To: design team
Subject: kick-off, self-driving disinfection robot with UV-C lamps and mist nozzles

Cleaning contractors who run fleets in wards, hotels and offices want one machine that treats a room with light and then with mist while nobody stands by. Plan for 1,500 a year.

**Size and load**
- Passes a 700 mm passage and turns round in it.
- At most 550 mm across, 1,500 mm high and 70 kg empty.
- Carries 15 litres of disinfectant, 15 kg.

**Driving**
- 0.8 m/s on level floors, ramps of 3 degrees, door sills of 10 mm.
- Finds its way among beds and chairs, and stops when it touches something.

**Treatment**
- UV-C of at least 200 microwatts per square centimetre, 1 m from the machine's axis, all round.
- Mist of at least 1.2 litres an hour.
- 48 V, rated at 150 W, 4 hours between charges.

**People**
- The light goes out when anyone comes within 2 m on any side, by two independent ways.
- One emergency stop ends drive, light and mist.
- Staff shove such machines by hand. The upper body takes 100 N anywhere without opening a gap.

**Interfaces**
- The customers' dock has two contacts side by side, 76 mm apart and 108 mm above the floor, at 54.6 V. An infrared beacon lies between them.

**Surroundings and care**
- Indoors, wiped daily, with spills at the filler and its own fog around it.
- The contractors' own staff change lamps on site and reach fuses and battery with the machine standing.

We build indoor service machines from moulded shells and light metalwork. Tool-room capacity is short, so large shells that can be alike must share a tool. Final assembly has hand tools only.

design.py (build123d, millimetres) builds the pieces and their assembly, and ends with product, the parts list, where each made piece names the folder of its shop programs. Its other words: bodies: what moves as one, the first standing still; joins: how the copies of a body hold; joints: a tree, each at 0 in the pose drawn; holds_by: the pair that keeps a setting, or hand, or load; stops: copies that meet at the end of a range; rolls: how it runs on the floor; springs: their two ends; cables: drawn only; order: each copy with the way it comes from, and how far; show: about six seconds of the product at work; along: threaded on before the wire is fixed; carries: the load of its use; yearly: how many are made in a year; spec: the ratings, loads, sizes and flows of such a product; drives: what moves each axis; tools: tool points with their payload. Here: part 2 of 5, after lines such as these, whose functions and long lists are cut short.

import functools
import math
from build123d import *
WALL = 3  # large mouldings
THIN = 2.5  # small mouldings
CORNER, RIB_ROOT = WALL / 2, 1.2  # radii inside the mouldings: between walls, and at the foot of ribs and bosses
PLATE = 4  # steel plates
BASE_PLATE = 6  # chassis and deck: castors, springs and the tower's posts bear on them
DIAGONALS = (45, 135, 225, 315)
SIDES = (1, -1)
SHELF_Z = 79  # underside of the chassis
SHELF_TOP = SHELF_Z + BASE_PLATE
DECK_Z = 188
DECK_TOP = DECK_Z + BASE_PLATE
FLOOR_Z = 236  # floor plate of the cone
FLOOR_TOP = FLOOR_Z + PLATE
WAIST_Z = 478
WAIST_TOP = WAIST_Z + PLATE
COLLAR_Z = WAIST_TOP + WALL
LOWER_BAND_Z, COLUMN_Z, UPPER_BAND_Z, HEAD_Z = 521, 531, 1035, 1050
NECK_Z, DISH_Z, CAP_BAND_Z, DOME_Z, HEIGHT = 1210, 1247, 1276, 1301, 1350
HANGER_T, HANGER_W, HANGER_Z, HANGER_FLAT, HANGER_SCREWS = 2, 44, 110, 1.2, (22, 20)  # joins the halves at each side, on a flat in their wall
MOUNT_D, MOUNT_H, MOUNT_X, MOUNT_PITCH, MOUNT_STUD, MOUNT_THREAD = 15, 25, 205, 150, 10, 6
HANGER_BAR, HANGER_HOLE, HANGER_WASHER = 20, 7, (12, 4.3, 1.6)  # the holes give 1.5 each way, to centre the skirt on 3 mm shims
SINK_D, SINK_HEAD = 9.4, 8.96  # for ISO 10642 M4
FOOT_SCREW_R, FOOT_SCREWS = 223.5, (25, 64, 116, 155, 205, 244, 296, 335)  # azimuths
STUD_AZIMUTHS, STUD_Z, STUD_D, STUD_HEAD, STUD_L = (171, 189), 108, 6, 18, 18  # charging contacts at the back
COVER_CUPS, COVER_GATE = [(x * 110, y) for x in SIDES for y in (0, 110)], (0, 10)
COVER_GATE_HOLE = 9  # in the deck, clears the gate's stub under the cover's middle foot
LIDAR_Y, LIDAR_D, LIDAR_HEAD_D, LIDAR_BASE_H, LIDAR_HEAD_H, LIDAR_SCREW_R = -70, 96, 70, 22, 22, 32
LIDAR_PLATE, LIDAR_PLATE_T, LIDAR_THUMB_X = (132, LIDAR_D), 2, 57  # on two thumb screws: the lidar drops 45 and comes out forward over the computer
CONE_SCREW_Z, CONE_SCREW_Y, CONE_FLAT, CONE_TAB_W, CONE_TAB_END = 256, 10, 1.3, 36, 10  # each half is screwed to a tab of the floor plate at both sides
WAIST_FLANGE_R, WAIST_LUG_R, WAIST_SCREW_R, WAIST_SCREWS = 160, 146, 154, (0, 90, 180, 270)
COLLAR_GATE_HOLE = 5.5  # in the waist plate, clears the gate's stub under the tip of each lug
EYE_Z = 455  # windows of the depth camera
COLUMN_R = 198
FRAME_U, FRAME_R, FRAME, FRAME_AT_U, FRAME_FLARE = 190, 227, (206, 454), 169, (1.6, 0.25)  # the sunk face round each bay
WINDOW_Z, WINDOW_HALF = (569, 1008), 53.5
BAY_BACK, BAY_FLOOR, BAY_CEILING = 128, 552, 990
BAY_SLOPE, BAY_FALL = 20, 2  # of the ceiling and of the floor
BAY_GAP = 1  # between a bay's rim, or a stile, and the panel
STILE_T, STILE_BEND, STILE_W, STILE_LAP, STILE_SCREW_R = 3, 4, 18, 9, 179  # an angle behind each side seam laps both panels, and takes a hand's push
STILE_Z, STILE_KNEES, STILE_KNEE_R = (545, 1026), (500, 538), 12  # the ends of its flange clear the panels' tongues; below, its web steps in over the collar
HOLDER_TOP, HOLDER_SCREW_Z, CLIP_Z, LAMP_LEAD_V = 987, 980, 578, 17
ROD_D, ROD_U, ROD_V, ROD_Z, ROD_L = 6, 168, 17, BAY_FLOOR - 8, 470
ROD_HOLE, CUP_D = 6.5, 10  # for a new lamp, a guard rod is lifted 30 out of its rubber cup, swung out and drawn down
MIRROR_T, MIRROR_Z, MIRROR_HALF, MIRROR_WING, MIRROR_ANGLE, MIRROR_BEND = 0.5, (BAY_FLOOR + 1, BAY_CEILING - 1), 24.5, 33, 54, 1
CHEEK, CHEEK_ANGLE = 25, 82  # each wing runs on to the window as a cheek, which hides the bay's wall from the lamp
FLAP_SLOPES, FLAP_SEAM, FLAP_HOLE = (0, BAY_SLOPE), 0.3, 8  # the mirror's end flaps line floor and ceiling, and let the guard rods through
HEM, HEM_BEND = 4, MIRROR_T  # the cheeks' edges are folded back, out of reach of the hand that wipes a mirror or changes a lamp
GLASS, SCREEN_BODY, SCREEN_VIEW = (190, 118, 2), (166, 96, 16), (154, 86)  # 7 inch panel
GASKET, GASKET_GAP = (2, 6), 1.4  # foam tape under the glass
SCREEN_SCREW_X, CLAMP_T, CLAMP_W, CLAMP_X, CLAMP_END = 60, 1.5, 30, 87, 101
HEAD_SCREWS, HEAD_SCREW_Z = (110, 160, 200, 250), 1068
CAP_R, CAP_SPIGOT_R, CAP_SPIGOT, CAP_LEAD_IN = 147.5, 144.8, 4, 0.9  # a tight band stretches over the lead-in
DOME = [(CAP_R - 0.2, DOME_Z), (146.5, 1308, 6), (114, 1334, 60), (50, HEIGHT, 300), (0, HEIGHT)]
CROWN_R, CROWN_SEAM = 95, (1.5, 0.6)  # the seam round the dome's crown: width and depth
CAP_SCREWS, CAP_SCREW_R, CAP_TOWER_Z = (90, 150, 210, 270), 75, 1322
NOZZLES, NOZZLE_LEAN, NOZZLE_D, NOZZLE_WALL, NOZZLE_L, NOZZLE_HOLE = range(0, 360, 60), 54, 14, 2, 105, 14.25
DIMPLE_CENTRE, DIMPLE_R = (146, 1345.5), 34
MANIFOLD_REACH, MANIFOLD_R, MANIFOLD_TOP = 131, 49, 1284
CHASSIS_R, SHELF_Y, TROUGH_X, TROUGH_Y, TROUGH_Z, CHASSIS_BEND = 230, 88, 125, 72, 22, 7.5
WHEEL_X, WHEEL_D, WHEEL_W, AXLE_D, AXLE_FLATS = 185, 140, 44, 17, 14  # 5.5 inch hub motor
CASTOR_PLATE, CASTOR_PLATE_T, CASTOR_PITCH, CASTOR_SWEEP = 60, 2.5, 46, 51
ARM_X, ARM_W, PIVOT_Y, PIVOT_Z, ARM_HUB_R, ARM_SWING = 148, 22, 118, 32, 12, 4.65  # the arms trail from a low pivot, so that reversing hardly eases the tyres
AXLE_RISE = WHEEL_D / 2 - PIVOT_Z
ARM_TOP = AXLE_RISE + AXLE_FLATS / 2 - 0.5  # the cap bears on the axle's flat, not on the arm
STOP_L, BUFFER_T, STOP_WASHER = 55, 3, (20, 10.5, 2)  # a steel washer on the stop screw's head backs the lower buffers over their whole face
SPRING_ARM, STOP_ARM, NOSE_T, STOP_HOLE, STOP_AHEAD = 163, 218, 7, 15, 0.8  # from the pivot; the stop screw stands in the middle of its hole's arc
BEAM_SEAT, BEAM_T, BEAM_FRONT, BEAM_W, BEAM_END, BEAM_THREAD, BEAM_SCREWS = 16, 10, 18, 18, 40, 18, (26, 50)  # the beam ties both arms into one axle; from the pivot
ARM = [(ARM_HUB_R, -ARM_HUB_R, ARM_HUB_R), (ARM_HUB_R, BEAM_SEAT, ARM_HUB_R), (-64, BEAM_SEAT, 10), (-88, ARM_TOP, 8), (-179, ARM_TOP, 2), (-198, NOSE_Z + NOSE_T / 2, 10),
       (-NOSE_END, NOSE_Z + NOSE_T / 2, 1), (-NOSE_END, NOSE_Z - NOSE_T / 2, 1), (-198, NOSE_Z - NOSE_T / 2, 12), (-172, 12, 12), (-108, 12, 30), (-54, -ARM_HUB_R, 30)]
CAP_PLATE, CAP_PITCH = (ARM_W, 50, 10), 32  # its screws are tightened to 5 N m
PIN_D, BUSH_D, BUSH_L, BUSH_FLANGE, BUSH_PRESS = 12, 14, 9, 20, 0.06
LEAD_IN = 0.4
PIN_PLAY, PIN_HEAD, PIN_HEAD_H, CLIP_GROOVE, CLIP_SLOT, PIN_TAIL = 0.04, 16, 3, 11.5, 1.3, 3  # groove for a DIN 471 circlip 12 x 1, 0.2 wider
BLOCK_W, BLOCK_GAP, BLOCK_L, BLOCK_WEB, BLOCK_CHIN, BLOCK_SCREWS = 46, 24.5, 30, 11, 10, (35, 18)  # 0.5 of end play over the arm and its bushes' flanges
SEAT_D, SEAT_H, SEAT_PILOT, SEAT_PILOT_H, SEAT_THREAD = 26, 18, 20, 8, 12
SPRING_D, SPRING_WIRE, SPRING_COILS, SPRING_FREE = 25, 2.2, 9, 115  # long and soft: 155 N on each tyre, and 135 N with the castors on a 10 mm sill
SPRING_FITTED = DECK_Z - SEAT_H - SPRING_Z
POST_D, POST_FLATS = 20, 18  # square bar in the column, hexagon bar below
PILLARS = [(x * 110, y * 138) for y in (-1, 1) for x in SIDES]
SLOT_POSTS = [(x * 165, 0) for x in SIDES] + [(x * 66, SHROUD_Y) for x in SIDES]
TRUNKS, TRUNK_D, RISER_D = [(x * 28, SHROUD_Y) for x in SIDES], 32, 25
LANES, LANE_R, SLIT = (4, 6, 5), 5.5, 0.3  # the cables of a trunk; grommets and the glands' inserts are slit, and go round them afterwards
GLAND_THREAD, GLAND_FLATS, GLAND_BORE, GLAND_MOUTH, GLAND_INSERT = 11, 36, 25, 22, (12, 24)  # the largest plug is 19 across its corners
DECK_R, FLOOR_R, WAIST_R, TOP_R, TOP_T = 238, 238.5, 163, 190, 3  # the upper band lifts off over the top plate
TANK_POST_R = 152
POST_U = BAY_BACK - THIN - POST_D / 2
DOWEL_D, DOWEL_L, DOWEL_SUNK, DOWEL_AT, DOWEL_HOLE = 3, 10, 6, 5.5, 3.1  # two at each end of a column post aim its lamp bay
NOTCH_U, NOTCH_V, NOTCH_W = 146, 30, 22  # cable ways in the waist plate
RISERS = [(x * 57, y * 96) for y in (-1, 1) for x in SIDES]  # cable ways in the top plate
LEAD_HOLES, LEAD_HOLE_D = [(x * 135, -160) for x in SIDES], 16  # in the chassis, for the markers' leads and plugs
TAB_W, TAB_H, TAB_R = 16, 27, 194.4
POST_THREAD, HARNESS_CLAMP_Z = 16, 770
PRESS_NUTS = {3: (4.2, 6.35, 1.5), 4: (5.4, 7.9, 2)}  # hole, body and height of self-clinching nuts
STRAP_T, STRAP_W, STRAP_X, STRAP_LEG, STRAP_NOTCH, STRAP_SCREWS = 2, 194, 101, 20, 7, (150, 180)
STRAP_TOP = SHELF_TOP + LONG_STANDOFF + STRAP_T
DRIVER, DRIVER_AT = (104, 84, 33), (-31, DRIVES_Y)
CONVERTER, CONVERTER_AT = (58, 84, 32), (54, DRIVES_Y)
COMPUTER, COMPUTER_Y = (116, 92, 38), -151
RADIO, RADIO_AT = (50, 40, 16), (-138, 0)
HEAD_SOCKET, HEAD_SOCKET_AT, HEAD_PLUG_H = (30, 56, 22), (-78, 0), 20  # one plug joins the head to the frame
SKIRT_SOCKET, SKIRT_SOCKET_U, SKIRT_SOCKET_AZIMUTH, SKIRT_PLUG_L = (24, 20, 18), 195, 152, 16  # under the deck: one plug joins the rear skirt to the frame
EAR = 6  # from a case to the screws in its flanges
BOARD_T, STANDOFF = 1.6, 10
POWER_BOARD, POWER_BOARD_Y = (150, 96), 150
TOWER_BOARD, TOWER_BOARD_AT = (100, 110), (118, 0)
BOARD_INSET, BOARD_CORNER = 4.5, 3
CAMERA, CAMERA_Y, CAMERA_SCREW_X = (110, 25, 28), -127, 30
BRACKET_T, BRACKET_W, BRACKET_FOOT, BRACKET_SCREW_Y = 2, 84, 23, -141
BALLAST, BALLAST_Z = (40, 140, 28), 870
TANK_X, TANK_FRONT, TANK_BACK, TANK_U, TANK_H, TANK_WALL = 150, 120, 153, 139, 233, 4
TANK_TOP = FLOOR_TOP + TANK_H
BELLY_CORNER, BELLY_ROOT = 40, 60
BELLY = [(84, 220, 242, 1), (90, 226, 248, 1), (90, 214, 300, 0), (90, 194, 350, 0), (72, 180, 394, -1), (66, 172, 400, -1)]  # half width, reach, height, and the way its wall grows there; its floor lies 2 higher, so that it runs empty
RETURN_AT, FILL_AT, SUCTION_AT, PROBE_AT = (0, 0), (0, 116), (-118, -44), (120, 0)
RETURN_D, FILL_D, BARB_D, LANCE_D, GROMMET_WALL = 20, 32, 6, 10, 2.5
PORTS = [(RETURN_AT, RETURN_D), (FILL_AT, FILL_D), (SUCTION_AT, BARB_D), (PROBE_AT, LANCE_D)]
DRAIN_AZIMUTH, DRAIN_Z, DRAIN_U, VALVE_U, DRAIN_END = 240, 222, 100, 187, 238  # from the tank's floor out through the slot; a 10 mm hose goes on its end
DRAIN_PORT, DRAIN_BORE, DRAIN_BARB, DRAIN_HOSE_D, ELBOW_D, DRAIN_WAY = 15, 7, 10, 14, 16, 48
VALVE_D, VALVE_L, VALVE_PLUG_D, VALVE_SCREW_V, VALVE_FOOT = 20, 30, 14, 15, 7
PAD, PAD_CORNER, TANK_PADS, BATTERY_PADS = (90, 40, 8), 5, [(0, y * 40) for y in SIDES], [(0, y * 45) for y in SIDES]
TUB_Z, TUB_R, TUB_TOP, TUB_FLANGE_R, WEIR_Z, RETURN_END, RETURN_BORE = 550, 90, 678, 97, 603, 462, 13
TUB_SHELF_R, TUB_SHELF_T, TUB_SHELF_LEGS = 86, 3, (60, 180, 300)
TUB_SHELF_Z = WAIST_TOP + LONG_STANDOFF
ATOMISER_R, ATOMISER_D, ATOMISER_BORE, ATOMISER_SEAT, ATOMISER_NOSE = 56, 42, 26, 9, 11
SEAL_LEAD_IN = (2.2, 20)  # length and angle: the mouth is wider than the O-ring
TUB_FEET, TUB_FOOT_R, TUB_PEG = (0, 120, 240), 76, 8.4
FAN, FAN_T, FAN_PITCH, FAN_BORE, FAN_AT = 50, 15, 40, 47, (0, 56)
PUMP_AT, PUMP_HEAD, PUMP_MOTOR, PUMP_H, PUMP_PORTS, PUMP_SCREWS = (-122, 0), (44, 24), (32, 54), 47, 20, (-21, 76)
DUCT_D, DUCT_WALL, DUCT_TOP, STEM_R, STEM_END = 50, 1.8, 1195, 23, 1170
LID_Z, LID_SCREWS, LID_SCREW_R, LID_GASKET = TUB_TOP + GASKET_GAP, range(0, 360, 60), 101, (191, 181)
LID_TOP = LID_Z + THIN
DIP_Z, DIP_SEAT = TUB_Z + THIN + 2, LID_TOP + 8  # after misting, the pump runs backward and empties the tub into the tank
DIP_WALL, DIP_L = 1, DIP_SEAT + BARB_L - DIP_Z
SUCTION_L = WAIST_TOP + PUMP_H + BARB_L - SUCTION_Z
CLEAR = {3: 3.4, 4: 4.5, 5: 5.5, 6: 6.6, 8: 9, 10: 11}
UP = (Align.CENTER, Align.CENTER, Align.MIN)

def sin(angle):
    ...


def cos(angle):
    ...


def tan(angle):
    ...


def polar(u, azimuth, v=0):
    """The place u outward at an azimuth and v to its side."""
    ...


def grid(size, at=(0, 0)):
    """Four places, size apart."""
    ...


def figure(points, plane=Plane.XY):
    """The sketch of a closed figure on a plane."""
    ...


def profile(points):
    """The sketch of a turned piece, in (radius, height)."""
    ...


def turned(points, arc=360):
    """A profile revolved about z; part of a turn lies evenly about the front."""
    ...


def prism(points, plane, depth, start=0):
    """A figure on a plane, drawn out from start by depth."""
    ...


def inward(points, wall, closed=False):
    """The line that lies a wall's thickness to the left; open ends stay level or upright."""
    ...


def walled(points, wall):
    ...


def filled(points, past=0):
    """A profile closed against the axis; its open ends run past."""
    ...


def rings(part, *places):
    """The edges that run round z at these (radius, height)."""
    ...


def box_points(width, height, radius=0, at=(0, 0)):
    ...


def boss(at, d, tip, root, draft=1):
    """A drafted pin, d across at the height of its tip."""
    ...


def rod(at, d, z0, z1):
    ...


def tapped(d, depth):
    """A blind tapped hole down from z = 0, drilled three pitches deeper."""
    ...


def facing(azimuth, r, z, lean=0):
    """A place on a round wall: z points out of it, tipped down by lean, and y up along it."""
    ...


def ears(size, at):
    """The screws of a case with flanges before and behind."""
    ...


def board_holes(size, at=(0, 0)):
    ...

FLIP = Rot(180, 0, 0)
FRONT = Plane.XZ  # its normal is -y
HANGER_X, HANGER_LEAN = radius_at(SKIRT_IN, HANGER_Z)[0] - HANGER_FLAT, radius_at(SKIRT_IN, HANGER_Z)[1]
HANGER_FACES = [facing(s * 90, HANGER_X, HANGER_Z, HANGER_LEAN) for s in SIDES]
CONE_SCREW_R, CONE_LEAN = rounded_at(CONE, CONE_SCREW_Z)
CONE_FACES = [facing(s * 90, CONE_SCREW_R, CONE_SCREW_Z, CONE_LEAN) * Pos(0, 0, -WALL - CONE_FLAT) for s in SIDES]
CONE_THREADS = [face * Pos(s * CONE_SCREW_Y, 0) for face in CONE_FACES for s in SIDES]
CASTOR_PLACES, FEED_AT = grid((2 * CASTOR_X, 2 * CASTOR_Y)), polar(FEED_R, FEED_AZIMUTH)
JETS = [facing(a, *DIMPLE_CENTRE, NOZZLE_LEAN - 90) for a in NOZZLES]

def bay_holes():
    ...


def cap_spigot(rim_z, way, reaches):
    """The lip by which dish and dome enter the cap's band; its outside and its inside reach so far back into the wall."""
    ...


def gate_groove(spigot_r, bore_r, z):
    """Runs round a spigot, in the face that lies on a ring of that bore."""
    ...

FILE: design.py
def make_cap_band():
    with BuildPart() as band:
        revolve(profile([(CAP_R + 0.2, CAP_BAND_Z), (CAP_R - 0.1, DOME_Z), (CAP_SPIGOT_R + 0.2, DOME_Z), (CAP_SPIGOT_R + 0.5, CAP_BAND_Z)]))
    return band.part


def dome_body(wall=0):
    return turned(filled(inward(DOME, wall), wall)).rotate(Axis.Z, 30 + 90).cut(*(jet * Rot(0, 90, 0) * Solid.make_sphere(DIMPLE_R + wall) for jet in JETS))


def make_cap_dome(drilled=True):
    feet = [polar(CAP_SCREW_R, a) for a in CAP_SCREWS]
    with BuildPart() as dome:
        add(dome_body())
        add(dome_body(THIN), mode=Mode.SUBTRACT)
        add(turned(box_points(CROWN_SEAM[0], 40, at=(CROWN_R, HEIGHT))) - turned(filled(inward(DOME, CROWN_SEAM[1]))), mode=Mode.SUBTRACT)
        add(cap_spigot(DOME_Z, -1, (6, 8)))
        fillet(rings(dome.part, (CAP_SPIGOT_R - 2, DOME_Z + 7)), CORNER)
        add(gate_groove(CAP_SPIGOT_R, CAP_SPIGOT_R + 0.2, DOME_Z), mode=Mode.SUBTRACT)
        add([boss(p, 7, CAP_TOWER_Z, HEIGHT) & turned(filled(inward(DOME, 1))) for p in feet])
        add([boss(p, 2.6, CAP_TOWER_Z + 18.5, CAP_TOWER_Z - 1, 0.5) for p in feet], mode=Mode.SUBTRACT)
        if drilled:
            add([jet * rod((0, 0), NOZZLE_HOLE, -DIMPLE_R - 6, 0) for jet in JETS], mode=Mode.SUBTRACT)
    return dome.part


def manifold_profile():
    """A roof that stands square to the nozzle tubes."""
    r, z = DIMPLE_CENTRE[0] - MANIFOLD_REACH * sin(NOZZLE_LEAN), DIMPLE_CENTRE[1] - MANIFOLD_REACH * cos(NOZZLE_LEAN)
    eaves = MANIFOLD_R - 0.2
    return [(MANIFOLD_R, DISH_Z + THIN), (eaves, z - (eaves - r) * tan(NOZZLE_LEAN), 4), (r - (MANIFOLD_TOP - z) / tan(NOZZLE_LEAN), MANIFOLD_TOP, 5), (0, MANIFOLD_TOP)]


def make_manifold(drilled=True):
    with BuildPart() as manifold:
        revolve(profile(walled(manifold_profile(), THIN)))
        if drilled:
            add([jet * rod((0, 0), NOZZLE_HOLE, -MANIFOLD_REACH - 5, -MANIFOLD_REACH + 2) for jet in JETS], mode=Mode.SUBTRACT)
    return manifold.part


def pipe(d, wall, length):
    with BuildPart() as tube:
        Cylinder(d / 2, length, align=UP)
        Cylinder(d / 2 - wall, length, align=UP, mode=Mode.SUBTRACT)
    return tube.part


def make_nozzle_tube():
    return pipe(NOZZLE_D, NOZZLE_WALL, NOZZLE_L)


def make_guard_rod():
    with BuildPart() as guard:
        Cylinder(ROD_D / 2, ROD_L, align=UP)
        chamfer(guard.edges().filter_by(GeomType.CIRCLE), 0.5)
    return guard.part


# ---------------------------------------------------------------- Plates, all; a hole of a thread's own size is tapped
TROUGH_OUT, TROUGH_BEND = TROUGH_Y + BASE_PLATE, CHASSIS_BEND + BASE_PLATE
CHASSIS_LINE = [(-SHELF_Y, SHELF_Z), (-TROUGH_OUT, SHELF_Z, CHASSIS_BEND), (-TROUGH_OUT, TROUGH_Z, TROUGH_BEND),
                (TROUGH_OUT, TROUGH_Z, TROUGH_BEND), (TROUGH_OUT, SHELF_Z, CHASSIS_BEND), (SHELF_Y, SHELF_Z)]
CASTOR_HOLES = [p for place in CASTOR_PLACES for p in grid((CASTOR_PITCH, CASTOR_PITCH), place)]
BLOCK_HOLES = [p for s in SIDES for p in grid(BLOCK_SCREWS, (s * ARM_X, -PIVOT_Y))]
STOP_PLACES = [(s * ARM_X, STOP_ARM - STOP_AHEAD - PIVOT_Y) for s in SIDES]
SPRING_PLACES = [(s * ARM_X, SPRING_ARM - PIVOT_Y) for s in SIDES]
FOOT_HOLES, MOUNTS = [polar(FOOT_SCREW_R, a) for a in FOOT_SCREWS], grid((2 * MOUNT_X, MOUNT_PITCH))
COMPUTER_HOLES, POWER_BOARD_HOLES = ears(COMPUTER, (0, COMPUTER_Y)), board_holes(POWER_BOARD, (0, POWER_BOARD_Y))
STRAP_HOLES = ears(DRIVER, DRIVER_AT) + ears(CONVERTER, CONVERTER_AT)
LIDAR_HOLES, LIDAR_PLATE_HOLES = [polar(LIDAR_SCREW_R, a) for a in (0, 120, 240)], [(s * LIDAR_THUMB_X, 0) for s in SIDES]
SKIRT_SOCKET_HOLES = [polar(SKIRT_SOCKET_U + s * (SKIRT_SOCKET[1] / 2 + EAR), SKIRT_SOCKET_AZIMUTH) for s in SIDES]
DECK_THREADS = SPRING_PLACES + COVER_CUPS + MOUNTS + SKIRT_SOCKET_HOLES + [(x, y + LIDAR_Y) for x, y in LIDAR_PLATE_HOLES]
VALVE_HOLES = [polar(VALVE_U, DRAIN_AZIMUTH, s * VALVE_SCREW_V) for s in SIDES]
TANK_POSTS, COLUMN_POSTS = [polar(TANK_POST_R, a) for a in DIAGONALS], [polar(POST_U, a) for a in DIAGONALS]
POST_DOWELS = [(s * DOWEL_AT, s * DOWEL_AT) for s in SIDES]
DOWELS = [polar(POST_U - y, a, x) for a in DIAGONALS for x, y in POST_DOWELS]
TUB_HOLES, WAIST_HOLES = [polar(TUB_FOOT_R, a) for a in TUB_FEET], [polar(WAIST_SCREW_R, a) for a in WAIST_SCREWS]
PUMP_HOLES, TUB_SHELF_HOLES = [(PUMP_AT[0], PUMP_AT[1] + y) for y in PUMP_SCREWS], [polar(TUB_FOOT_R, a) for a in TUB_SHELF_LEGS]
BRACKET_HOLES = [(s * CAMERA_SCREW_X, BRACKET_SCREW_Y) for s in SIDES]
WAIST_THREADS = WAIST_HOLES + PUMP_HOLES + BRACKET_HOLES + TUB_SHELF_HOLES
STILE_HOLES, STILE_FOOT_HOLES, COLLAR_HOLES = [(s * STILE_SCREW_R, 0) for s in SIDES], WAIST_HOLES[1::2], WAIST_HOLES[::2]
TOWER_BOARD_HOLES, RADIO_HOLES, HEAD_SOCKET_HOLES = board_holes(TOWER_BOARD, TOWER_BOARD_AT), ears(RADIO, RADIO_AT), ears(HEAD_SOCKET, HEAD_SOCKET_AT)
ATOMISERS = range(30, 390, 60)
FAN_HOLES, LID_HOLES = grid((FAN_PITCH, FAN_PITCH), FAN_AT), [polar(LID_SCREW_R, a) for a in LID_SCREWS]


def shelf_holes():
    return [(PILLARS, CLEAR[6]), (CASTOR_HOLES, 5), (BLOCK_HOLES, CLEAR[5]), (STOP_PLACES, 8), (FOOT_HOLES, CLEAR[4]), (LEAD_HOLES, LEAD_HOLE_D),
        (COMPUTER_HOLES + grid(STRAP_SCREWS), 4), (POWER_BOARD_HOLES, 3)]


def make_chassis():
    with BuildPart() as chassis:
        with BuildSketch(Plane.XY.offset(SHELF_Z)):  # a shelf before and one behind
            Circle(CHASSIS_R)
            Rectangle(2 * CHASSIS_R, 2 * SHELF_Y, mode=Mode.SUBTRACT)
        extrude(amount=BASE_PLATE)
        extrude(figure(walled(CHASSIS_LINE, BASE_PLATE), Plane.YZ.offset(-TROUGH_X)), 2 * TROUGH_X)  # the battery's trough between them
        for places, d in shelf_holes():
            with Locations(*places):
                Hole(d / 2)
    return chassis.part


STRAP_LINE = [(-STRAP_X, STRAP_TOP - STRAP_LEG), (-STRAP_X, STRAP_TOP - STRAP_T, STRAP_T), (STRAP_X, STRAP_TOP - STRAP_T, STRAP_T), (STRAP_X, STRAP_TOP - STRAP_LEG)]


def make_battery_strap():
    with BuildPart() as strap:
        extrude(figure(walled(STRAP_LINE, STRAP_T), Plane.XZ.offset(-STRAP_W / 2)), STRAP_W)
        with Locations(*grid(STRAP_SCREWS)):
            Hole(CLEAR[4] / 2)
        with Locations(*STRAP_HOLES):
            Hole(PRESS_NUTS[4][0] / 2)
        add(prism(box_points(COMPUTER[0] + 8, 2 * STRAP_NOTCH, 3, (0, -STRAP_W / 2)), Plane.XY, STRAP_TOP), mode=Mode.SUBTRACT)  # the computer lifts out past it
    return strap.part


HANGER_TOP, HANGER_TAIL = DECK_Z - MOUNT_H, 18
HANGER_TIP = [(HANGER_X - HANGER_TAIL * sin(HANGER_LEAN) - t * cos(HANGER_LEAN), HANGER_Z - HANGER_TAIL * cos(HANGER_LEAN) + t * sin(HANGER_LEAN)) for t in (0, HANGER_T)]
HANGER_LINE = [HANGER_TIP[0], (HANGER_X + (HANGER_TOP - HANGER_Z) * tan(HANGER_LEAN), HANGER_TOP, 2 * HANGER_T), (MOUNT_X - HANGER_BAR / 2, HANGER_TOP)]


def make_skirt_hanger():
    with BuildPart() as hanger:
        extrude(figure([*walled(HANGER_LINE, HANGER_T)[:-1], HANGER_TIP[1]], Plane.XZ.offset(-HANGER_W / 2)), HANGER_W)
        extrude(figure(box_points(HANGER_BAR, MOUNT_PITCH + HANGER_BAR, 5, (MOUNT_X, 0)), Plane.XY.offset(HANGER_TOP)), -HANGER_T)  # mounts far apart keep the skirt level
        add([rod(p, HANGER_HOLE, HANGER_TOP - HANGER_T, HANGER_TOP) for p in MOUNTS], mode=Mode.SUBTRACT)
        add([HANGER_FACES[0] * rod(p, PRESS_NUTS[4][0], -HANGER_T - 1, 1) for p in grid(HANGER_SCREWS)], mode=Mode.SUBTRACT)
    return hanger.part


def disc(r, holes):
    with BuildSketch() as sketch:
        Circle(r)
        for places, d in holes:
            with Locations(*places):
                Circle(d / 2, mode=Mode.SUBTRACT)
    return sketch.sketch


def make_deck():
    with BuildPart() as deck:
        extrude(disc(DECK_R, [(PILLARS + SLOT_POSTS, CLEAR[6]), (DECK_THREADS, 4), ([(0, LIDAR_Y)], LIDAR_D + 2), (TRUNKS, TRUNK_D), ([COVER_GATE], COVER_GATE_HOLE)]), BASE_PLATE)
    return deck.part


def make_lidar_plate():
    with BuildPart() as plate:
        with BuildSketch():
            RectangleRounded(*LIDAR_PLATE, 20)
            Circle(10, mode=Mode.SUBTRACT)
            with Locations(*LIDAR_HOLES, *LIDAR_PLATE_HOLES):
                Circle(CLEAR[4] / 2, mode=Mode.SUBTRACT)
        extrude(amount=LIDAR_PLATE_T)
    return plate.part


def tab_gap(width, root, edge):
    """What a disc loses to a tab that is bent at the root, with a relief on each side."""
    relief = [(-width / 2 - 4, -edge - 5), (-width / 2 - 4, 3 - root, 1.5), (-width / 2, 3 - root, 1.5), (-width / 2, -root)]
    return figure([*relief, *((-p[0], *p[1:]) for p in relief[::-1])])


CONE_TAB_BEND, CONE_TAB_AT = 90 - CONE_LEAN, CONE_FACES[0].position - Vector(0, 0, FLOOR_Z)
CONE_TAB_HEEL, CONE_TAB_L = CONE_TAB_AT.X - CONE_TAB_AT.Z * tan(CONE_LEAN), CONE_TAB_AT.Z / cos(CONE_LEAN) + CONE_TAB_END
CONE_TAB_SETBACK = 2 * PLATE * tan(CONE_TAB_BEND / 2)
CONE_TAB_ROOT = CONE_TAB_HEEL - CONE_TAB_SETBACK


def floor_blank():
    holes = [(SLOT_POSTS + TANK_POSTS, CLEAR[6]), (TRUNKS, TRUNK_D + 0.4), (VALVE_HOLES, CLEAR[4]), ([polar(DRAIN_U + 7, DRAIN_AZIMUTH)], DRAIN_WAY)]
    return disc(FLOOR_R, holes) - [Rot(0, 0, s * 90) * tab_gap(CONE_TAB_W, CONE_TAB_ROOT, FLOOR_R) for s in SIDES]

def make_floor_plate():
    """Parts the wet storey from the electrics: its cable holes are sealed, and a leak runs off onto the slot cover and outside."""
    tip = [(CONE_TAB_HEEL + CONE_TAB_L * sin(CONE_LEAN) - t * cos(CONE_LEAN), CONE_TAB_L * cos(CONE_LEAN) + t * sin(CONE_LEAN)) for t in (0, PLATE)]
    line = [(CONE_TAB_ROOT - 1, 0), (CONE_TAB_HEEL, 0, 2 * PLATE), tip[0]]
    tab = prism([*line, tip[1], *inward(line, PLATE)[1::-1]], Plane.XZ, CONE_TAB_W, -CONE_TAB_W / 2)
    with BuildPart() as plate:
        extrude(floor_blank(), PLATE)
        add([Rot(0, 0, a) * tab for a in (0, 180)])
        add([Pos(0, 0, -FLOOR_Z) * place * rod((0, 0), 4, -PLATE - 1, 1) for place in CONE_THREADS], mode=Mode.SUBTRACT)
    return plate.part


NOTCH = box_points(NOTCH_W, 40, 6, (0, -NOTCH_U - 16))
NOTCHES = [Rot(0, 0, 180 - s * DIAGONALS[0]) * Pos(s * NOTCH_V, 0) for s in SIDES]


def make_waist_plate():
    gates = [polar(WAIST_LUG_R + 0.5, a) for a in WAIST_SCREWS]
    holes = [(TANK_POSTS + COLUMN_POSTS, CLEAR[6]), (DOWELS, DOWEL_HOLE), (WAIST_THREADS, 4), (gates, COLLAR_GATE_HOLE), *(([p], d + 2) for p, d in PORTS)]
    with BuildPart() as plate:
        extrude(disc(WAIST_R, holes), PLATE)
        add([place * prism(NOTCH, Plane.XY, PLATE) for place in NOTCHES], mode=Mode.SUBTRACT)
    return plate.part


def make_tub_shelf():
    """Holds the tub's weir above the filler's mouth."""
    with BuildPart() as shelf:
        extrude(disc(TUB_SHELF_R, [(TUB_HOLES, TUB_PEG + 1), (TUB_SHELF_HOLES, CLEAR[4]), ([RETURN_AT], RETURN_D + 4)]), TUB_SHELF_T)
    return shelf.part


TAB_ROOT = TAB_R - 2 * TOP_T  # where a tab's bend begins


def top_blank():
    """The top plate without its tabs."""
    holes = [(COLUMN_POSTS, CLEAR[6]), (DOWELS, DOWEL_HOLE), ([(0, 0)], DUCT_D + 2), (RISERS, RISER_D), (TOWER_BOARD_HOLES, PRESS_NUTS[3][0]),
             (RADIO_HOLES + HEAD_SOCKET_HOLES, PRESS_NUTS[4][0]), (STILE_HOLES, CLEAR[4])]
    return disc(TOP_R, holes) - [Rot(0, 0, a) * tab_gap(TAB_W, TAB_ROOT, TOP_R) for a in HEAD_SCREWS]


def make_top_plate():
    tab = prism(walled([(-TAB_R, TAB_H), (-TAB_R, 0, 2 * TOP_T), (-TAB_ROOT + 1, 0)], TOP_T), Plane.YZ, TAB_W, -TAB_W / 2)
    tab -= facing(0, TAB_R, HEAD_SCREW_Z - HEAD_Z) * rod((0, 0), PRESS_NUTS[4][0], -5, 1)
    with BuildPart() as plate:
        extrude(top_blank(), TOP_T)
        add([Rot(0, 0, a) * tab for a in HEAD_SCREWS])
    return plate.part


STILE_FACE, STILE_HEEL, STILE_FOOT_Z = COLUMN_R - WALL - BAY_GAP, STILE_BEND + STILE_T, COLLAR_Z + WALL
STILE_ROOT = STILE_FACE - STILE_HEEL  # where the bend of its flange begins
STILE_X, STILE_Y = STILE_ROOT - STILE_W / 2, -STILE_LAP - STILE_HEEL  # the middle and the back of its web
STILE_LINE = [(STILE_LAP, HEAD_Z), (STILE_Y, HEAD_Z, STILE_HEEL), (STILE_Y, STILE_FOOT_Z, STILE_HEEL), (STILE_LAP, STILE_FOOT_Z)]
STILE_FLANGE = [(STILE_ROOT - 1, STILE_Y), (STILE_FACE, STILE_Y, STILE_HEEL), (STILE_FACE, STILE_LAP)]


def stile_web(past):
    """The outline of a stile's web in (x, z); its ends run past the feet."""
    middle = [(WAIST_SCREW_R, STILE_FOOT_Z - past, 0), (WAIST_SCREW_R, STILE_KNEES[0], STILE_KNEE_R), (STILE_X, STILE_KNEES[1], STILE_KNEE_R), (STILE_X, HEAD_Z + past, 0)]
    return [(x + s * STILE_W / 2, z, r) for s in SIDES for x, z, r in middle[::s]]


def make_stile():
    """Backs both panels at a side seam of the column; it stands on a lug of the collar, and is screwed under the top plate."""
    with BuildPart() as stile:
        extrude(figure(walled(STILE_LINE, STILE_T), Plane.YZ), STILE_FACE)
        extrude(figure(stile_web(1), Plane.XZ), 1 - STILE_Y, both=True, mode=Mode.INTERSECT)
        extrude(figure(walled(STILE_FLANGE, STILE_T), Plane.XY.offset(STILE_Z[0])), STILE_Z[1] - STILE_Z[0])
        add(rod(STILE_FOOT_HOLES[0], CLEAR[4], STILE_FOOT_Z, STILE_FOOT_Z + STILE_T), mode=Mode.SUBTRACT)
        add(rod(STILE_HOLES[0], PRESS_NUTS[4][0], HEAD_Z - STILE_T, HEAD_Z), mode=Mode.SUBTRACT)
    return stile.part


BRACKET_LINE = [(CAMERA_Y + BRACKET_T, EYE_Z - 12), (CAMERA_Y + BRACKET_T, WAIST_Z, 2 * BRACKET_T), (CAMERA_Y + BRACKET_T - BRACKET_FOOT, WAIST_Z)]


def make_camera_bracket():
    with BuildPart() as bracket:
        extrude(figure(walled(BRACKET_LINE, BRACKET_T), Plane.YZ.offset(-BRACKET_W / 2)), BRACKET_W)
        with Locations(*[(x, y, WAIST_Z) for x, y in BRACKET_HOLES]):
            Hole(CLEAR[4] / 2)
        with Locations(*[facing(0, -CAMERA_Y, EYE_Z) * Pos(s * CAMERA_SCREW_X, 0) for s in SIDES]):
            Hole(CLEAR[4] / 2)
    return bracket.part


CLAMP_BACK = GASKET_GAP - SCREEN_BODY[2] - CLAMP_T
CLAMP_LINE = [(-CLAMP_END, -WALL - CLAMP_T), (-CLAMP_X, -WALL - CLAMP_T, CLAMP_T), (-CLAMP_X, CLAMP_BACK, 2 * CLAMP_T), (CLAMP_X, CLAMP_BACK, 2 * CLAMP_T),
    (CLAMP_X, -WALL - CLAMP_T, CLAMP_T), (CLAMP_END, -WALL - CLAMP_T)]


def make_screen_clamp():
    with BuildPart() as clamp:
        extrude(figure(walled(CLAMP_LINE, CLAMP_T), Plane.XZ.offset(-CLAMP_W / 2)), CLAMP_W)
        with GridLocations(2 * SCREEN_SCREW_X, 0, 2, 1):
            Hole(CLEAR[4] / 2)
    return clamp.part


MIRROR_R = MIRROR_BEND + MIRROR_T
MIRROR_FLAT = MIRROR_HALF - MIRROR_R * tan(MIRROR_ANGLE / 2)  # half of the back between its bends
MIRROR_KNEE = (MIRROR_HALF + MIRROR_WING * cos(MIRROR_ANGLE), MIRROR_WING * sin(MIRROR_ANGLE))
MIRROR_TIP = (MIRROR_KNEE[0] + CHEEK * cos(CHEEK_ANGLE), MIRROR_KNEE[1] + CHEEK * sin(CHEEK_ANGLE))
MIRROR_SIDE = [(MIRROR_HALF, 0, MIRROR_R), (*MIRROR_KNEE, MIRROR_R), MIRROR_TIP]
MIRROR_LINE = [*((-p[0], *p[1:]) for p in MIRROR_SIDE[::-1]), *MIRROR_SIDE]
FLAPS = list(zip(MIRROR_Z, (-1, 1), FLAP_SLOPES))  # floor and ceiling: height at the back, way from the lamp, slope


def flap_setback(slope):
    """From a flap's corner with the back to either end of its bend."""
    return MIRROR_R * tan(45 - slope / 2)


def wing_end(out, z, way, slope):
    """The height at which a wing stops short of a flap, so far out from the back."""
    return z + way * (out * tan(slope) - (MIRROR_T + FLAP_SEAM) / cos(slope))


def flap(slope):
    """The sketch of a flap, with y from its corner with the back; its rim follows the panel."""
    root, crown = flap_setback(slope), (FRAME_U - WALL - BAY_GAP - BAY_BACK) / cos(slope)
    side = [(MIRROR_HALF + root * cos(slope) / tan(MIRROR_ANGLE), root), (MIRROR_KNEE[0], MIRROR_KNEE[1] / cos(slope)),
            (MIRROR_TIP[0] + HEM_BEND, (MIRROR_TIP[1] + HEM_BEND + MIRROR_T) / cos(slope))]
    with BuildSketch(mode=Mode.PRIVATE) as outline:
        with BuildLine():
            edge = Polyline(*((-x, y) for x, y in side[::-1]), *side)
            ThreePointArc(edge @ 1, (0, crown), edge @ 0)
        make_face()
        with Locations([(s * ROD_V, (ROD_U - BAY_BACK) / cos(slope)) for s in SIDES]):
            Circle(FLAP_HOLE / 2, mode=Mode.SUBTRACT)
    return outline.sketch.face()


def make_mirror():
    """Lines the whole bay. It lies on its back; y runs up the bay."""
    tips = [(s * (MIRROR_TIP[0] - MIRROR_T * sin(CHEEK_ANGLE)), MIRROR_TIP[1] + MIRROR_T * cos(CHEEK_ANGLE)) for s in SIDES]
    section = [*MIRROR_LINE, tips[0], *inward(MIRROR_LINE, MIRROR_T)[-2:0:-1], tips[1]]
    top, length, deep, nose, back = Plane.XZ.offset(-HEAD_Z), HEAD_Z - COLUMN_Z, FRAME_U - BAY_BACK, HEM_BEND + MIRROR_T, -2 * HEM_BEND
    fold = [(0, MIRROR_T), (nose, MIRROR_T, nose), (nose, back - MIRROR_T, nose), (-HEM, back - MIRROR_T), (-HEM, back), (HEM_BEND, back, HEM_BEND), (HEM_BEND, 0, HEM_BEND), (0, 0)]
    hem = prism(fold, Plane(top.location * Pos(*MIRROR_TIP) * Rot(0, 0, CHEEK_ANGLE)), length)
    outlines = {slope: flap(slope) for slope in FLAP_SLOPES}
    with BuildPart() as mirror_sheet:
        extrude(figure(section, top), length)
        add([hem, hem.mirror(Plane.YZ)])
        for z, way, slope in FLAPS:
            root = z - way * flap_setback(slope)
            relief = [(root, -1), (root, MIRROR_R), *((wing_end(out, z, way, slope), out) for out in (MIRROR_R, deep)), (z + way * length, deep), (z + way * length, -1)]
            extrude(figure(relief, Plane.YZ), WINDOW_HALF, both=True, mode=Mode.SUBTRACT)
            revolve(figure(box_points(2 * MIRROR_FLAT, MIRROR_T, at=(0, MIRROR_T / 2)), Plane.XZ.offset(-root)), Axis((0, root, MIRROR_R), (way, 0, 0)), 90 - slope)
            underside = Plane((0, z, 0), x_dir=(way, 0, 0), z_dir=(0, -way * cos(slope), sin(slope)))
            extrude(underside * outlines[slope], MIRROR_T, underside.z_dir)
        for place, d in bay_holes():
            with Locations(place):
                Hole(d / 2)
    return mirror_sheet.part


def make_foam_pad():
    with BuildPart() as pad:
        with BuildSketch():
            RectangleRounded(*PAD[:2], PAD_CORNER)
        extrude(amount=PAD[2])
    return pad.part


def bare_board(size):
    with BuildPart() as board:
        with BuildSketch():
            RectangleRounded(*size, BOARD_CORNER)
            with Locations(*board_holes(size)):
                Circle(1.6, mode=Mode.SUBTRACT)
        extrude(amount=BOARD_T)
    return board.part


def make_power_board():
    return bare_board(POWER_BOARD)


def make_tower_board():
    return bare_board(TOWER_BOARD)


# ---------------------------------------------------------------- Posts, all
PILLAR_L, SLOT_POST_L, TANK_POST_L, COLUMN_POST_L = DECK_Z - SHELF_TOP, FLOOR_Z - DECK_TOP, WAIST_Z - FLOOR_TOP, HEAD_Z - WAIST_TOP
DOWEL_DEPTH = DOWEL_SUNK + 2
POST_HOLES = (CLIP_Z, BALLAST_Z - BALLAST[1] / 2 - EAR, BALLAST_Z + BALLAST[1] / 2 + EAR, HOLDER_SCREW_Z)


def hexagon_post(length):
    """A spanner holds it while its screws are tightened."""
    face = POST_FLATS / 2 - 0.5
    with BuildPart() as post:
        add(hexagon(POST_FLATS, 0, length))
        revolve(profile(filled([(face, 0), (face + 3, 3), (face + 3, length - 3), (face, length)])), mode=Mode.INTERSECT)
        add([Pos(0, 0, length) * tapped(6, POST_THREAD), FLIP * tapped(6, POST_THREAD)], mode=Mode.SUBTRACT)
    return post.part


def make_pillar():
    return hexagon_post(PILLAR_L)


def make_slot_post():
    return hexagon_post(SLOT_POST_L)


def make_tank_post():
    return hexagon_post(TANK_POST_L)


DOWEL_SEATS = [Pos(*p, z) * turn for z, turn in ((COLUMN_POST_L, Pos()), (0, FLIP)) for p in POST_DOWELS]


def make_column_post():
    reamed = turned([(0, 1), (0, -DOWEL_DEPTH - DOWEL_D / 2 / tan(59)), (DOWEL_D / 2, -DOWEL_DEPTH), (DOWEL_D / 2, 1)])
    with BuildPart() as post:
        Box(POST_D, POST_D, COLUMN_POST_L, align=UP)
        add([Pos(0, 0, COLUMN_POST_L) * tapped(6, POST_THREAD), FLIP * tapped(6, POST_THREAD)], mode=Mode.SUBTRACT)
        add([place * reamed for place in DOWEL_SEATS], mode=Mode.SUBTRACT)
        with Locations(*[facing(0, 0, z - WAIST_TOP) for z in POST_HOLES]):
            Hole(4 / 2)
    return post.part


# ---------------------------------------------------------------- Suspension, all; x lies along the pivot
ALONG_X = Rot(0, 90, 0)
ARM_THREADS = (-PIVOT_Y + CAP_PITCH / 2, -PIVOT_Y - CAP_PITCH / 2)
AXLE_SEAT_W, AXLE_SEAT_Z = AXLE_D + 0.1, AXLE_RISE - AXLE_FLATS / 2


def pivot_bore(d, width):
    """A bore along x with a lead-in at each end."""
    r, end = d / 2, width / 2
    return ALONG_X * turned(filled([(r + LEAD_IN, -end), (r, LEAD_IN - end), (r, end - LEAD_IN), (r + LEAD_IN, end)], 1))


def make_swing_arm():
    with BuildPart() as arm:
        extrude(figure(ARM, Plane.YZ.offset(-ARM_W / 2)), ARM_W)
        with Locations((0, -PIVOT_Y, AXLE_SEAT_Z)):
            Box(ARM_W, AXLE_SEAT_W, AXLE_FLATS, align=UP, mode=Mode.SUBTRACT)
        add(pivot_bore(BUSH_D, ARM_W), mode=Mode.SUBTRACT)
        add([Pos(0, y, ARM_TOP) * tapped(6, POST_THREAD) for y in ARM_THREADS], mode=Mode.SUBTRACT)
        add([Pos(0, -y, BEAM_SEAT) * tapped(6, BEAM_THREAD) for y in BEAM_SCREWS], mode=Mode.SUBTRACT)
        add(Pos(0, -SPRING_ARM, ARM_TOP) * tapped(4, SEAT_THREAD), mode=Mode.SUBTRACT)
        with Locations((0, -STOP_ARM)):
            Hole(STOP_HOLE / 2)
    return arm.part


BEAM_HOLES = [(s * ARM_X, y) for s in SIDES for y in BEAM_SCREWS]


def make_cross_beam():
    """Both wheels rise together, so the tower leans on their track; y counts back from the pivot."""
    outer, inner, back, end = ARM_X + ARM_W / 2, ARM_X - ARM_W / 2, BEAM_FRONT + BEAM_W, BEAM_FRONT + BEAM_END
    half = [(outer, BEAM_FRONT, 3), (outer, end, 3), (inner, end, 3), (inner, back, 8)]
    with BuildPart() as beam:
        extrude(figure([*half, *((-x, y, r) for x, y, r in half[::-1])]), BEAM_T)
        with Locations(*BEAM_HOLES):
            Hole(CLEAR[6] / 2)
    return beam.part


def make_axle_cap():
    with BuildPart() as cap:
        with BuildSketch():
            RectangleRounded(*CAP_PLATE[:2], 3)
            with GridLocations(0, CAP_PITCH, 1, 2):
                Circle(CLEAR[6] / 2, mode=Mode.SUBTRACT)
        extrude(amount=CAP_PLATE[2])
    return cap.part


BLOCK_TOP = SHELF_Z - PIVOT_Z
BLOCK_SECTION = [(s * x, z, r) for s in SIDES for x, z, r in [(BLOCK_W / 2, BLOCK_TOP, 1), (BLOCK_W / 2, -BLOCK_CHIN, 1), (BLOCK_GAP / 2, -BLOCK_CHIN, 1),
    (BLOCK_GAP / 2, BLOCK_TOP - BLOCK_WEB, 1)][::s]]
BLOCK_THREAD, SET_SCREW_X = 12, (BLOCK_W + BLOCK_GAP) / 4


def make_pivot_block():
    with BuildPart() as block:
        extrude(figure(BLOCK_SECTION, Plane.XZ.offset(-BLOCK_L / 2)), BLOCK_L)
        add(pivot_bore(PIN_D, BLOCK_W), mode=Mode.SUBTRACT)
        add([Pos(*p, BLOCK_TOP) * tapped(5, BLOCK_THREAD) for p in grid(BLOCK_SCREWS)], mode=Mode.SUBTRACT)
        add(rod((SET_SCREW_X, 0), 4, -BLOCK_CHIN, 0), mode=Mode.SUBTRACT)  # a set screw keeps the pin from turning
    return block.part


PIN_R, PIN_L = (PIN_D - PIN_PLAY) / 2, BLOCK_W + CLIP_SLOT + PIN_TAIL


def make_pivot_pin():
    """The head bears at z = 0."""
    head, groove = PIN_HEAD / 2, -BLOCK_W - 0.1
    with BuildPart() as pin:
        revolve(profile(filled([(PIN_R - 0.8, -PIN_L), (PIN_R, 0.8 - PIN_L), (PIN_R, groove - CLIP_SLOT), (CLIP_GROOVE / 2, groove - CLIP_SLOT),
            (CLIP_GROOVE / 2, groove), (PIN_R, groove),
                           (PIN_R, 0), (head, 0), (head, PIN_HEAD_H - 0.5), (head - 0.5, PIN_HEAD_H)])))
    return pin.part


SEAT_PROFILE = [(SEAT_D / 2, 0), (SEAT_D / 2, SEAT_H), (SEAT_PILOT / 2, SEAT_H), (SEAT_PILOT / 2, SEAT_H + SEAT_PILOT_H - 1.5),
    (SEAT_PILOT / 2 - 1.5, SEAT_H + SEAT_PILOT_H)]


def make_spring_seat():
    with BuildPart() as seat:
        revolve(profile([(CLEAR[4] / 2, 0), *SEAT_PROFILE, (CLEAR[4] / 2, SEAT_H + SEAT_PILOT_H)]))
    return seat.part


def make_spring():
    return pipe(SPRING_D, SPRING_WIRE, SPRING_FITTED)


STUD_H, STUD_NUT = 4, (STUD_D, 10, 3)


def make_charging_stud():
    with BuildPart() as stud:
        revolve(profile(filled([(STUD_D / 2 - 0.7, -STUD_L), (STUD_D / 2, 0.7 - STUD_L), (STUD_D / 2, 0), (STUD_HEAD / 2, 0), (STUD_HEAD / 2, STUD_H - 1.5),
            (STUD_HEAD / 2 - 1.5, STUD_H)])))
    return stud.part


# ---------------------------------------------------------------- Tank and mist chamber, all
def tank_body(wall=0):
    corner = TANK_U * math.sqrt(2)
    half = [(corner - TANK_FRONT, -TANK_FRONT), (TANK_X, TANK_X - corner), (TANK_X, corner - TANK_X), (corner - TANK_BACK, TANK_BACK)]
    plan = [(x, y, 30) for x, y in half] + [(-x, y, 30) for x, y in half[::-1]]
    body = prism(inward(plan, wall, True), Plane.XY, TANK_H - 2 * wall, FLOOR_TOP + wall)
    return body.fillet(12 - wall, body.edges().group_by(Axis.Z)[0] + body.edges().group_by(Axis.Z)[-1])


DRAIN, VALVE = (facing(DRAIN_AZIMUTH, u, DRAIN_Z) for u in (DRAIN_U, VALVE_U))


def tank_holes():
    return [(Pos(*p, TANK_TOP), d + 2 * GROMMET_WALL) for p, d in PORTS] + [(Pos(*polar(DRAIN_U, DRAIN_AZIMUTH), FLOOR_TOP) * FLIP, DRAIN_PORT)]


def tank_belly(wall=0):
    """Bulges forward between the front posts, under the camera, and follows the cone."""
    sections = []
    for half, reach, z, way in BELLY:
        plan = [(-half, -reach, BELLY_CORNER), (half, -reach, BELLY_CORNER), (half, -BELLY_ROOT), (-half, -BELLY_ROOT)]
        sections.append(figure(inward(plan, wall, True), Plane.XY.offset(z + way * wall)).outer_wire())
    return Solid.make_loft(sections, ruled=True)


def make_tank():  # holds 15.4 litres under 0.4 of air
    with BuildPart() as tank:
        add([tank_body(), tank_belly()])
        add([tank_body(TANK_WALL), tank_belly(TANK_WALL)], mode=Mode.SUBTRACT)
        add([place * rod((0, 0), d, -TANK_WALL - 1, 1) for place, d in tank_holes()], mode=Mode.SUBTRACT)
    return tank.part


TUB = [(0, TUB_Z), (TUB_R, TUB_Z, 5), (TUB_R + 2.5, TUB_TOP - THIN, 1), (TUB_FLANGE_R, TUB_TOP - THIN)]


def lid_ears(z):
    ear = prism([(-13, 3 - TUB_FLANGE_R), (-5, -LID_SCREW_R - 6, 5), (5, -LID_SCREW_R - 6, 5), (13, 3 - TUB_FLANGE_R)], Plane.XY, THIN, z)
    return [Rot(0, 0, a) * ear for a in LID_SCREWS]


def make_mist_tub():
    """Stands on its atomisers and is keyed by three pegs; with the head and a panel off it lifts, and they pull out."""
    seats, r, (lead_in, angle) = [polar(ATOMISER_R, a) for a in ATOMISERS], ATOMISER_BORE / 2, SEAL_LEAD_IN
    bore = turned(filled([(r + lead_in * tan(angle), TUB_Z), (r + 0.02, TUB_Z + lead_in, 2), (r - 0.05, TUB_Z + ATOMISER_SEAT)], 1))
    with BuildPart() as tub:
        revolve(profile(walled(TUB, THIN)))
        add([boss(p, ATOMISER_BORE + 4.4, TUB_Z + ATOMISER_SEAT, TUB_Z + 1) for p in seats])
        add([boss((0, 0), RETURN_D - 0.6, tip, TUB_Z + 1, 0.6) for tip in (WEIR_Z, RETURN_END)])  # the overflow keeps the level over the atomisers
        add([boss(p, TUB_PEG, TUB_SHELF_Z, TUB_Z + 1) for p in TUB_HOLES])
        add(lid_ears(TUB_TOP - THIN))
        add([boss(p, 9.6, tip, TUB_TOP - 1) for p in LID_HOLES for tip in (LID_Z, LID_Z - 10)])  # hold the inserts, and limit the gasket's squeeze
        add([rod(p, 5, LID_Z - 11, LID_Z) for p in LID_HOLES], mode=Mode.SUBTRACT)
        add([boss(p, 4.4, TUB_Z, TUB_SHELF_Z - 1, 0.6) for p in TUB_HOLES], mode=Mode.SUBTRACT)
        add(boss((0, 0), RETURN_BORE, RETURN_END, WEIR_Z + 1, 0.6), mode=Mode.SUBTRACT)
        add([Pos(*p) * bore for p in seats], mode=Mode.SUBTRACT)
    return tub.part


def make_mist_lid():
    """Unscrewed, it lifts 110 with its duct, and a hand reaches the tub and the piezo discs between the posts."""
    with BuildPart() as lid:
        add([rod((0, 0), 2 * TUB_FLANGE_R, LID_Z, LID_TOP), *lid_ears(LID_Z)])
        add([rod(p, CLEAR[4], LID_Z, LID_TOP) for p in LID_HOLES], mode=Mode.SUBTRACT)
        revolve(profile([(TUB_R + 0.1, LID_Z + 1), (TUB_R - 0.3, LID_Z - 5.5), (TUB_R - 2.1, LID_Z - 5.5), (TUB_R - 2.3, LID_Z + 1)]))  # pilot in the tub
        add([boss((0, 0), DUCT_D + 4.4, LID_TOP + 12, LID_Z + 1), boss(FEED_AT, BARB_D + 4, DIP_SEAT, LID_Z + 1)])
        add([boss(p, 6.8, LID_Z - 11, LID_Z + 1) for p in FAN_HOLES])
        add([boss(p, 2.7, LID_Z - 9, LID_TOP + 1, 0.6) for p in FAN_HOLES], mode=Mode.SUBTRACT)
        add(boss((0, 0), DUCT_D, LID_TOP, LID_TOP + 13, 0.6), mode=Mode.SUBTRACT)
        add([rod(p, d, LID_Z - 1, LID_TOP + 1) for p, d in (((0, 0), DUCT_D - 2 * DUCT_WALL), (FAN_AT, FAN_BORE))], mode=Mode.SUBTRACT)
        add(boss(FEED_AT, BARB_D, DIP_SEAT + 1, LID_Z - 1, 0.6), mode=Mode.SUBTRACT)
    return lid.part


def make_lid_gasket():
    return pipe(LID_GASKET[0], (LID_GASKET[0] - LID_GASKET[1]) / 2, GASKET[0])


def make_mist_duct():
    return pipe(DUCT_D, DUCT_WALL, DUCT_TOP - LID_TOP)


def make_dip_tube():
    return pipe(BARB_D, DIP_WALL, DIP_L)


def make_suction_tube():
    return pipe(BARB_D, DIP_WALL, SUCTION_L)


# ---------------------------------------------------------------- Standard parts
def hexagon(flats, z0, z1):
    return prism([polar(flats / 2 / cos(30), a) for a in range(30, 390, 60)], Plane.XY, z1 - z0, z0)


def shank(d, length):
    return [(d * 0.4, -length), (d / 2, 0.1 * d - length), (d / 2, 0)]


@functools.cache
def make_button_screw(d, length):  # ISO 7380
    r, high = {3: 2.85, 4: 3.8, 5: 4.75, 6: 5.25}[d], 0.55 * d
    with BuildPart() as screw:
        revolve(profile(filled([*shank(d, length), (r, 0), (r, 0.15 * high), (0.8 * r, 0.7 * high, 0.4 * d), (0.45 * r, high)])))
        add(hexagon({3: 2, 4: 2.5, 5: 3, 6: 4}[d], 0.35 * high, high), mode=Mode.SUBTRACT)
    return screw.part


@functools.cache
def make_cap_screw(d, length):  # ISO 4762
    r, key = {4: (3.5, 3), 6: (5, 5)}[d]
    with BuildPart() as screw:
        revolve(profile(filled([*shank(d, length), (r, 0), (r, 0.9 * d), (0.9 * r, d)])))
        add(hexagon(key, 0.45 * d, d), mode=Mode.SUBTRACT)
    return screw.part


@functools.cache
def make_tapping_screw(d, length):
    with BuildPart() as screw:
        revolve(profile(filled([(0.1 * d, -length), (d / 2, 0.8 * d - length), (d / 2, 0), (0.95 * d, 0), (0.95 * d, 0.48 * d), (0.62 * d, 0.83 * d)])))
        with Locations((0, 0, 0.4 * d)):
            for turn in (0, 90):
                Box(d, 0.2 * d, d, rotation=(0, 0, turn), align=UP, mode=Mode.SUBTRACT)
    return screw.part


def make_sunk_screw(length):  # ISO 10642 M4
    with BuildPart() as screw:
        revolve(profile(filled([*shank(4, length)[:2], (2, 2 - SINK_HEAD / 2), (SINK_HEAD / 2, 0)])))
        add(hexagon(2.5, -1.8, 0), mode=Mode.SUBTRACT)
    return screw.part


def make_hexagon_screw(length):  # ISO 4017 M4
    with BuildPart() as screw:
        add([turned(filled(shank(4, length))), hexagon(7, 0, 2.8)])
    return screw.part


def make_thumb_screw(length):  # DIN 464 M4
    with BuildPart() as screw:
        revolve(profile(filled([*shank(4, length), (4, 0), (4, 6, 0.5), (7.6, 6), (8, 6.4), (8, 9.1), (7.6, 9.5)])))
    return screw.part


def make_dowel():  # ISO 2338
    with BuildPart() as dowel:
        Cylinder(DOWEL_D / 2, DOWEL_L, align=UP)
        chamfer(dowel.edges().filter_by(GeomType.CIRCLE), 0.3)
    return dowel.part


def make_nut(d, flats, high):
    with BuildPart() as nut:
        add(hexagon(flats, 0, high))
        Cylinder(d / 2, high, align=UP, mode=Mode.SUBTRACT)
    return nut.part


def make_press_nut(d):
    """The body stands on z = 0; the knurled shank is clinched in the sheet."""
    hole, body, high = PRESS_NUTS[d]
    with BuildPart() as nut:
        revolve(profile([(d / 2, -1.4), (hole / 2 + 0.02, -1.4), (hole / 2 + 0.02, 0), (body / 2, 0), (body / 2, high), (d / 2, high)]))
    return nut.part


def make_insert():  # heat-set, M4 x 8
    with BuildPart() as insert:
        revolve(profile([(2, -8), (2.5, -8), (2.5, 0), (2, 0)]))
    return insert.part


def make_set_screw():  # ISO 4026 M4 x 6
    with BuildPart() as screw:
        revolve(profile(filled(shank(4, 6))))
        add(hexagon(2, -2.3, 0), mode=Mode.SUBTRACT)
    return screw.part


def make_standoff(d, flats, length):
    with BuildPart() as standoff:
        add([hexagon(flats, 0, length), rod((0, 0), d, -6, 0)])
        add(rod((0, 0), d, length - 2 * d, length), mode=Mode.SUBTRACT)
    return standoff.part

def make_skirt_mount():
    """Hangs by its stud from z = 0."""
    with BuildPart() as mount:
        add([rod((0, 0), MOUNT_D, -MOUNT_H, 0), rod((0, 0), 4, 0, MOUNT_STUD)])
        add(rod((0, 0), 4, -MOUNT_H, MOUNT_THREAD - MOUNT_H), mode=Mode.SUBTRACT)
    return mount.part


def make_trunk_gland():
    """Seats at z = 0. Plugs pass its open bore; its cap then closes the insert on the cables."""
    top = GLAND_INSERT[1] + 2
    with BuildPart() as gland:
        revolve(profile(filled([(TRUNK_D / 2, -GLAND_THREAD), (TRUNK_D / 2, 10), (17, 10), (17, top, 4), (GLAND_MOUTH / 2, top)])))
        add([hexagon(GLAND_FLATS, 0, 5), hexagon(GLAND_FLATS, 9, 20)])
        add([rod((0, 0), GLAND_MOUTH, -GLAND_THREAD, top), rod((0, 0), GLAND_BORE, *GLAND_INSERT)], mode=Mode.SUBTRACT)
    return gland.part


def make_gland_insert(lanes):
    with BuildPart() as insert:
        add(rod((0, 0), GLAND_BORE, *GLAND_INSERT))
        add([rod(polar(LANE_R, 120 * k), LANES[k], *GLAND_INSERT) for k in lanes], mode=Mode.SUBTRACT)
        add([Rot(0, 0, 120 * k) * prism(box_points(SLIT, GLAND_BORE, at=(0, -LANE_R - GLAND_BORE / 2)), Plane.XY, GLAND_INSERT[1]) for k in lanes], mode=Mode.SUBTRACT)
    return insert.part


TERMINAL_T, TERMINAL_L, TERMINAL_D = 0.8, 21, 4.3


def make_ring_terminal():
    with BuildPart() as terminal:
        with BuildSketch():
            Circle(5.8)
            Rectangle(3, 13, align=(Align.CENTER, Align.MAX))
            Circle(3.2, mode=Mode.SUBTRACT)
        extrude(amount=TERMINAL_T)
        add(facing(0, 0, TERMINAL_D / 2 - 0.5) * rod((0, 0), TERMINAL_D, 11, TERMINAL_L))
    return terminal.part


def make_stop_screw():  # ISO 7379, 10 x 55, M8
    with BuildPart() as screw:
        revolve(profile(filled([*shank(8, 13), (5, 0), (5, STOP_L), (8, STOP_L), (8, STOP_L + 7)])))
        add(hexagon(5, STOP_L + 2.8, STOP_L + 7), mode=Mode.SUBTRACT)
    return screw.part


def make_bush():
    outer = (BUSH_D + BUSH_PRESS) / 2
    with BuildPart() as bush:
        revolve(profile([(PIN_D / 2, 1), (PIN_D / 2, 1 - BUSH_L), (BUSH_D / 2 - 0.4, 1 - BUSH_L), (outer, 1.8 - BUSH_L), (outer, 0), (BUSH_FLANGE / 2, 0),
            (BUSH_FLANGE / 2, 1)]))
    return bush.part


def make_circlip():
    with BuildPart() as clip:
        with BuildSketch():
            with Locations((0, 0.3)):
                Circle(7.2)
            with Locations((0, -7)):
                RectangleRounded(10, 4, 1.5)
            Circle(CLIP_GROOVE / 2, mode=Mode.SUBTRACT)
            with Locations((0, -7)):
                Rectangle(3.3, 6, mode=Mode.SUBTRACT)
            with Locations((3.3, -7.3), (-3.3, -7.3)):
                Circle(0.85, mode=Mode.SUBTRACT)
        extrude(amount=1)
    return clip.part


def make_grommet(hole, bore, panel=PLATE, slit=False):
    """The panel's face lies at z = 0: a flange above it, a barb with a lead-in below."""
    r, flange, barb = hole / 2, 2, 1
    with BuildPart() as grommet:
        revolve(profile([(bore / 2, flange, 0.5), (bore / 2, -panel - flange), (r - 0.5, -panel - flange), (r + barb, -panel - 0.6), (r + barb, -panel), (r, -panel),
            (r, 0), (r + flange, 0), (r + flange, flange, 1)]))
        if slit:
            Box(SLIT, hole, 4 * panel, align=(Align.CENTER, Align.MIN, Align.CENTER), mode=Mode.SUBTRACT)
    return grommet.part


CUP_Z = BAY_FLOOR - (ROD_U - BAY_BACK) * tan(BAY_FALL)


def make_rod_cup():
    """A blind grommet; the bay's floor lies at z = 0."""
    r, bore, floor = CUP_D / 2, ROD_D / 2 - 0.3, ROD_Z - CUP_Z
    with BuildPart() as cup:
        revolve(profile([(0, floor), (0, floor - 2), (r - 0.6, floor - 2), (r + 0.8, -THIN - 0.6), (r + 0.8, -THIN), (r, -THIN), (r, 0), (r + 2, 0), (r + 2, 1.5, 0.7),
            (bore, 1.5), (bore, floor)]))
    return cup.part


def make_edge_trim():
    """Lines a notch of the waist plate."""
    with BuildPart() as trim:
        add(prism(inward(NOTCH, -2.5, True), Plane.XY, PLATE + 1.6, -0.8))
        add(prism(inward(NOTCH, -3, True), Plane.XY, PLATE) - prism(NOTCH, Plane.XY, PLATE), mode=Mode.SUBTRACT)
        add(prism(inward(NOTCH, 0.8, True), Plane.XY, PLATE + 2, -1), mode=Mode.SUBTRACT)
        split(bisect_by=FRONT.offset(NOTCH_U + 7), keep=Keep.BOTTOM)
    return trim.part
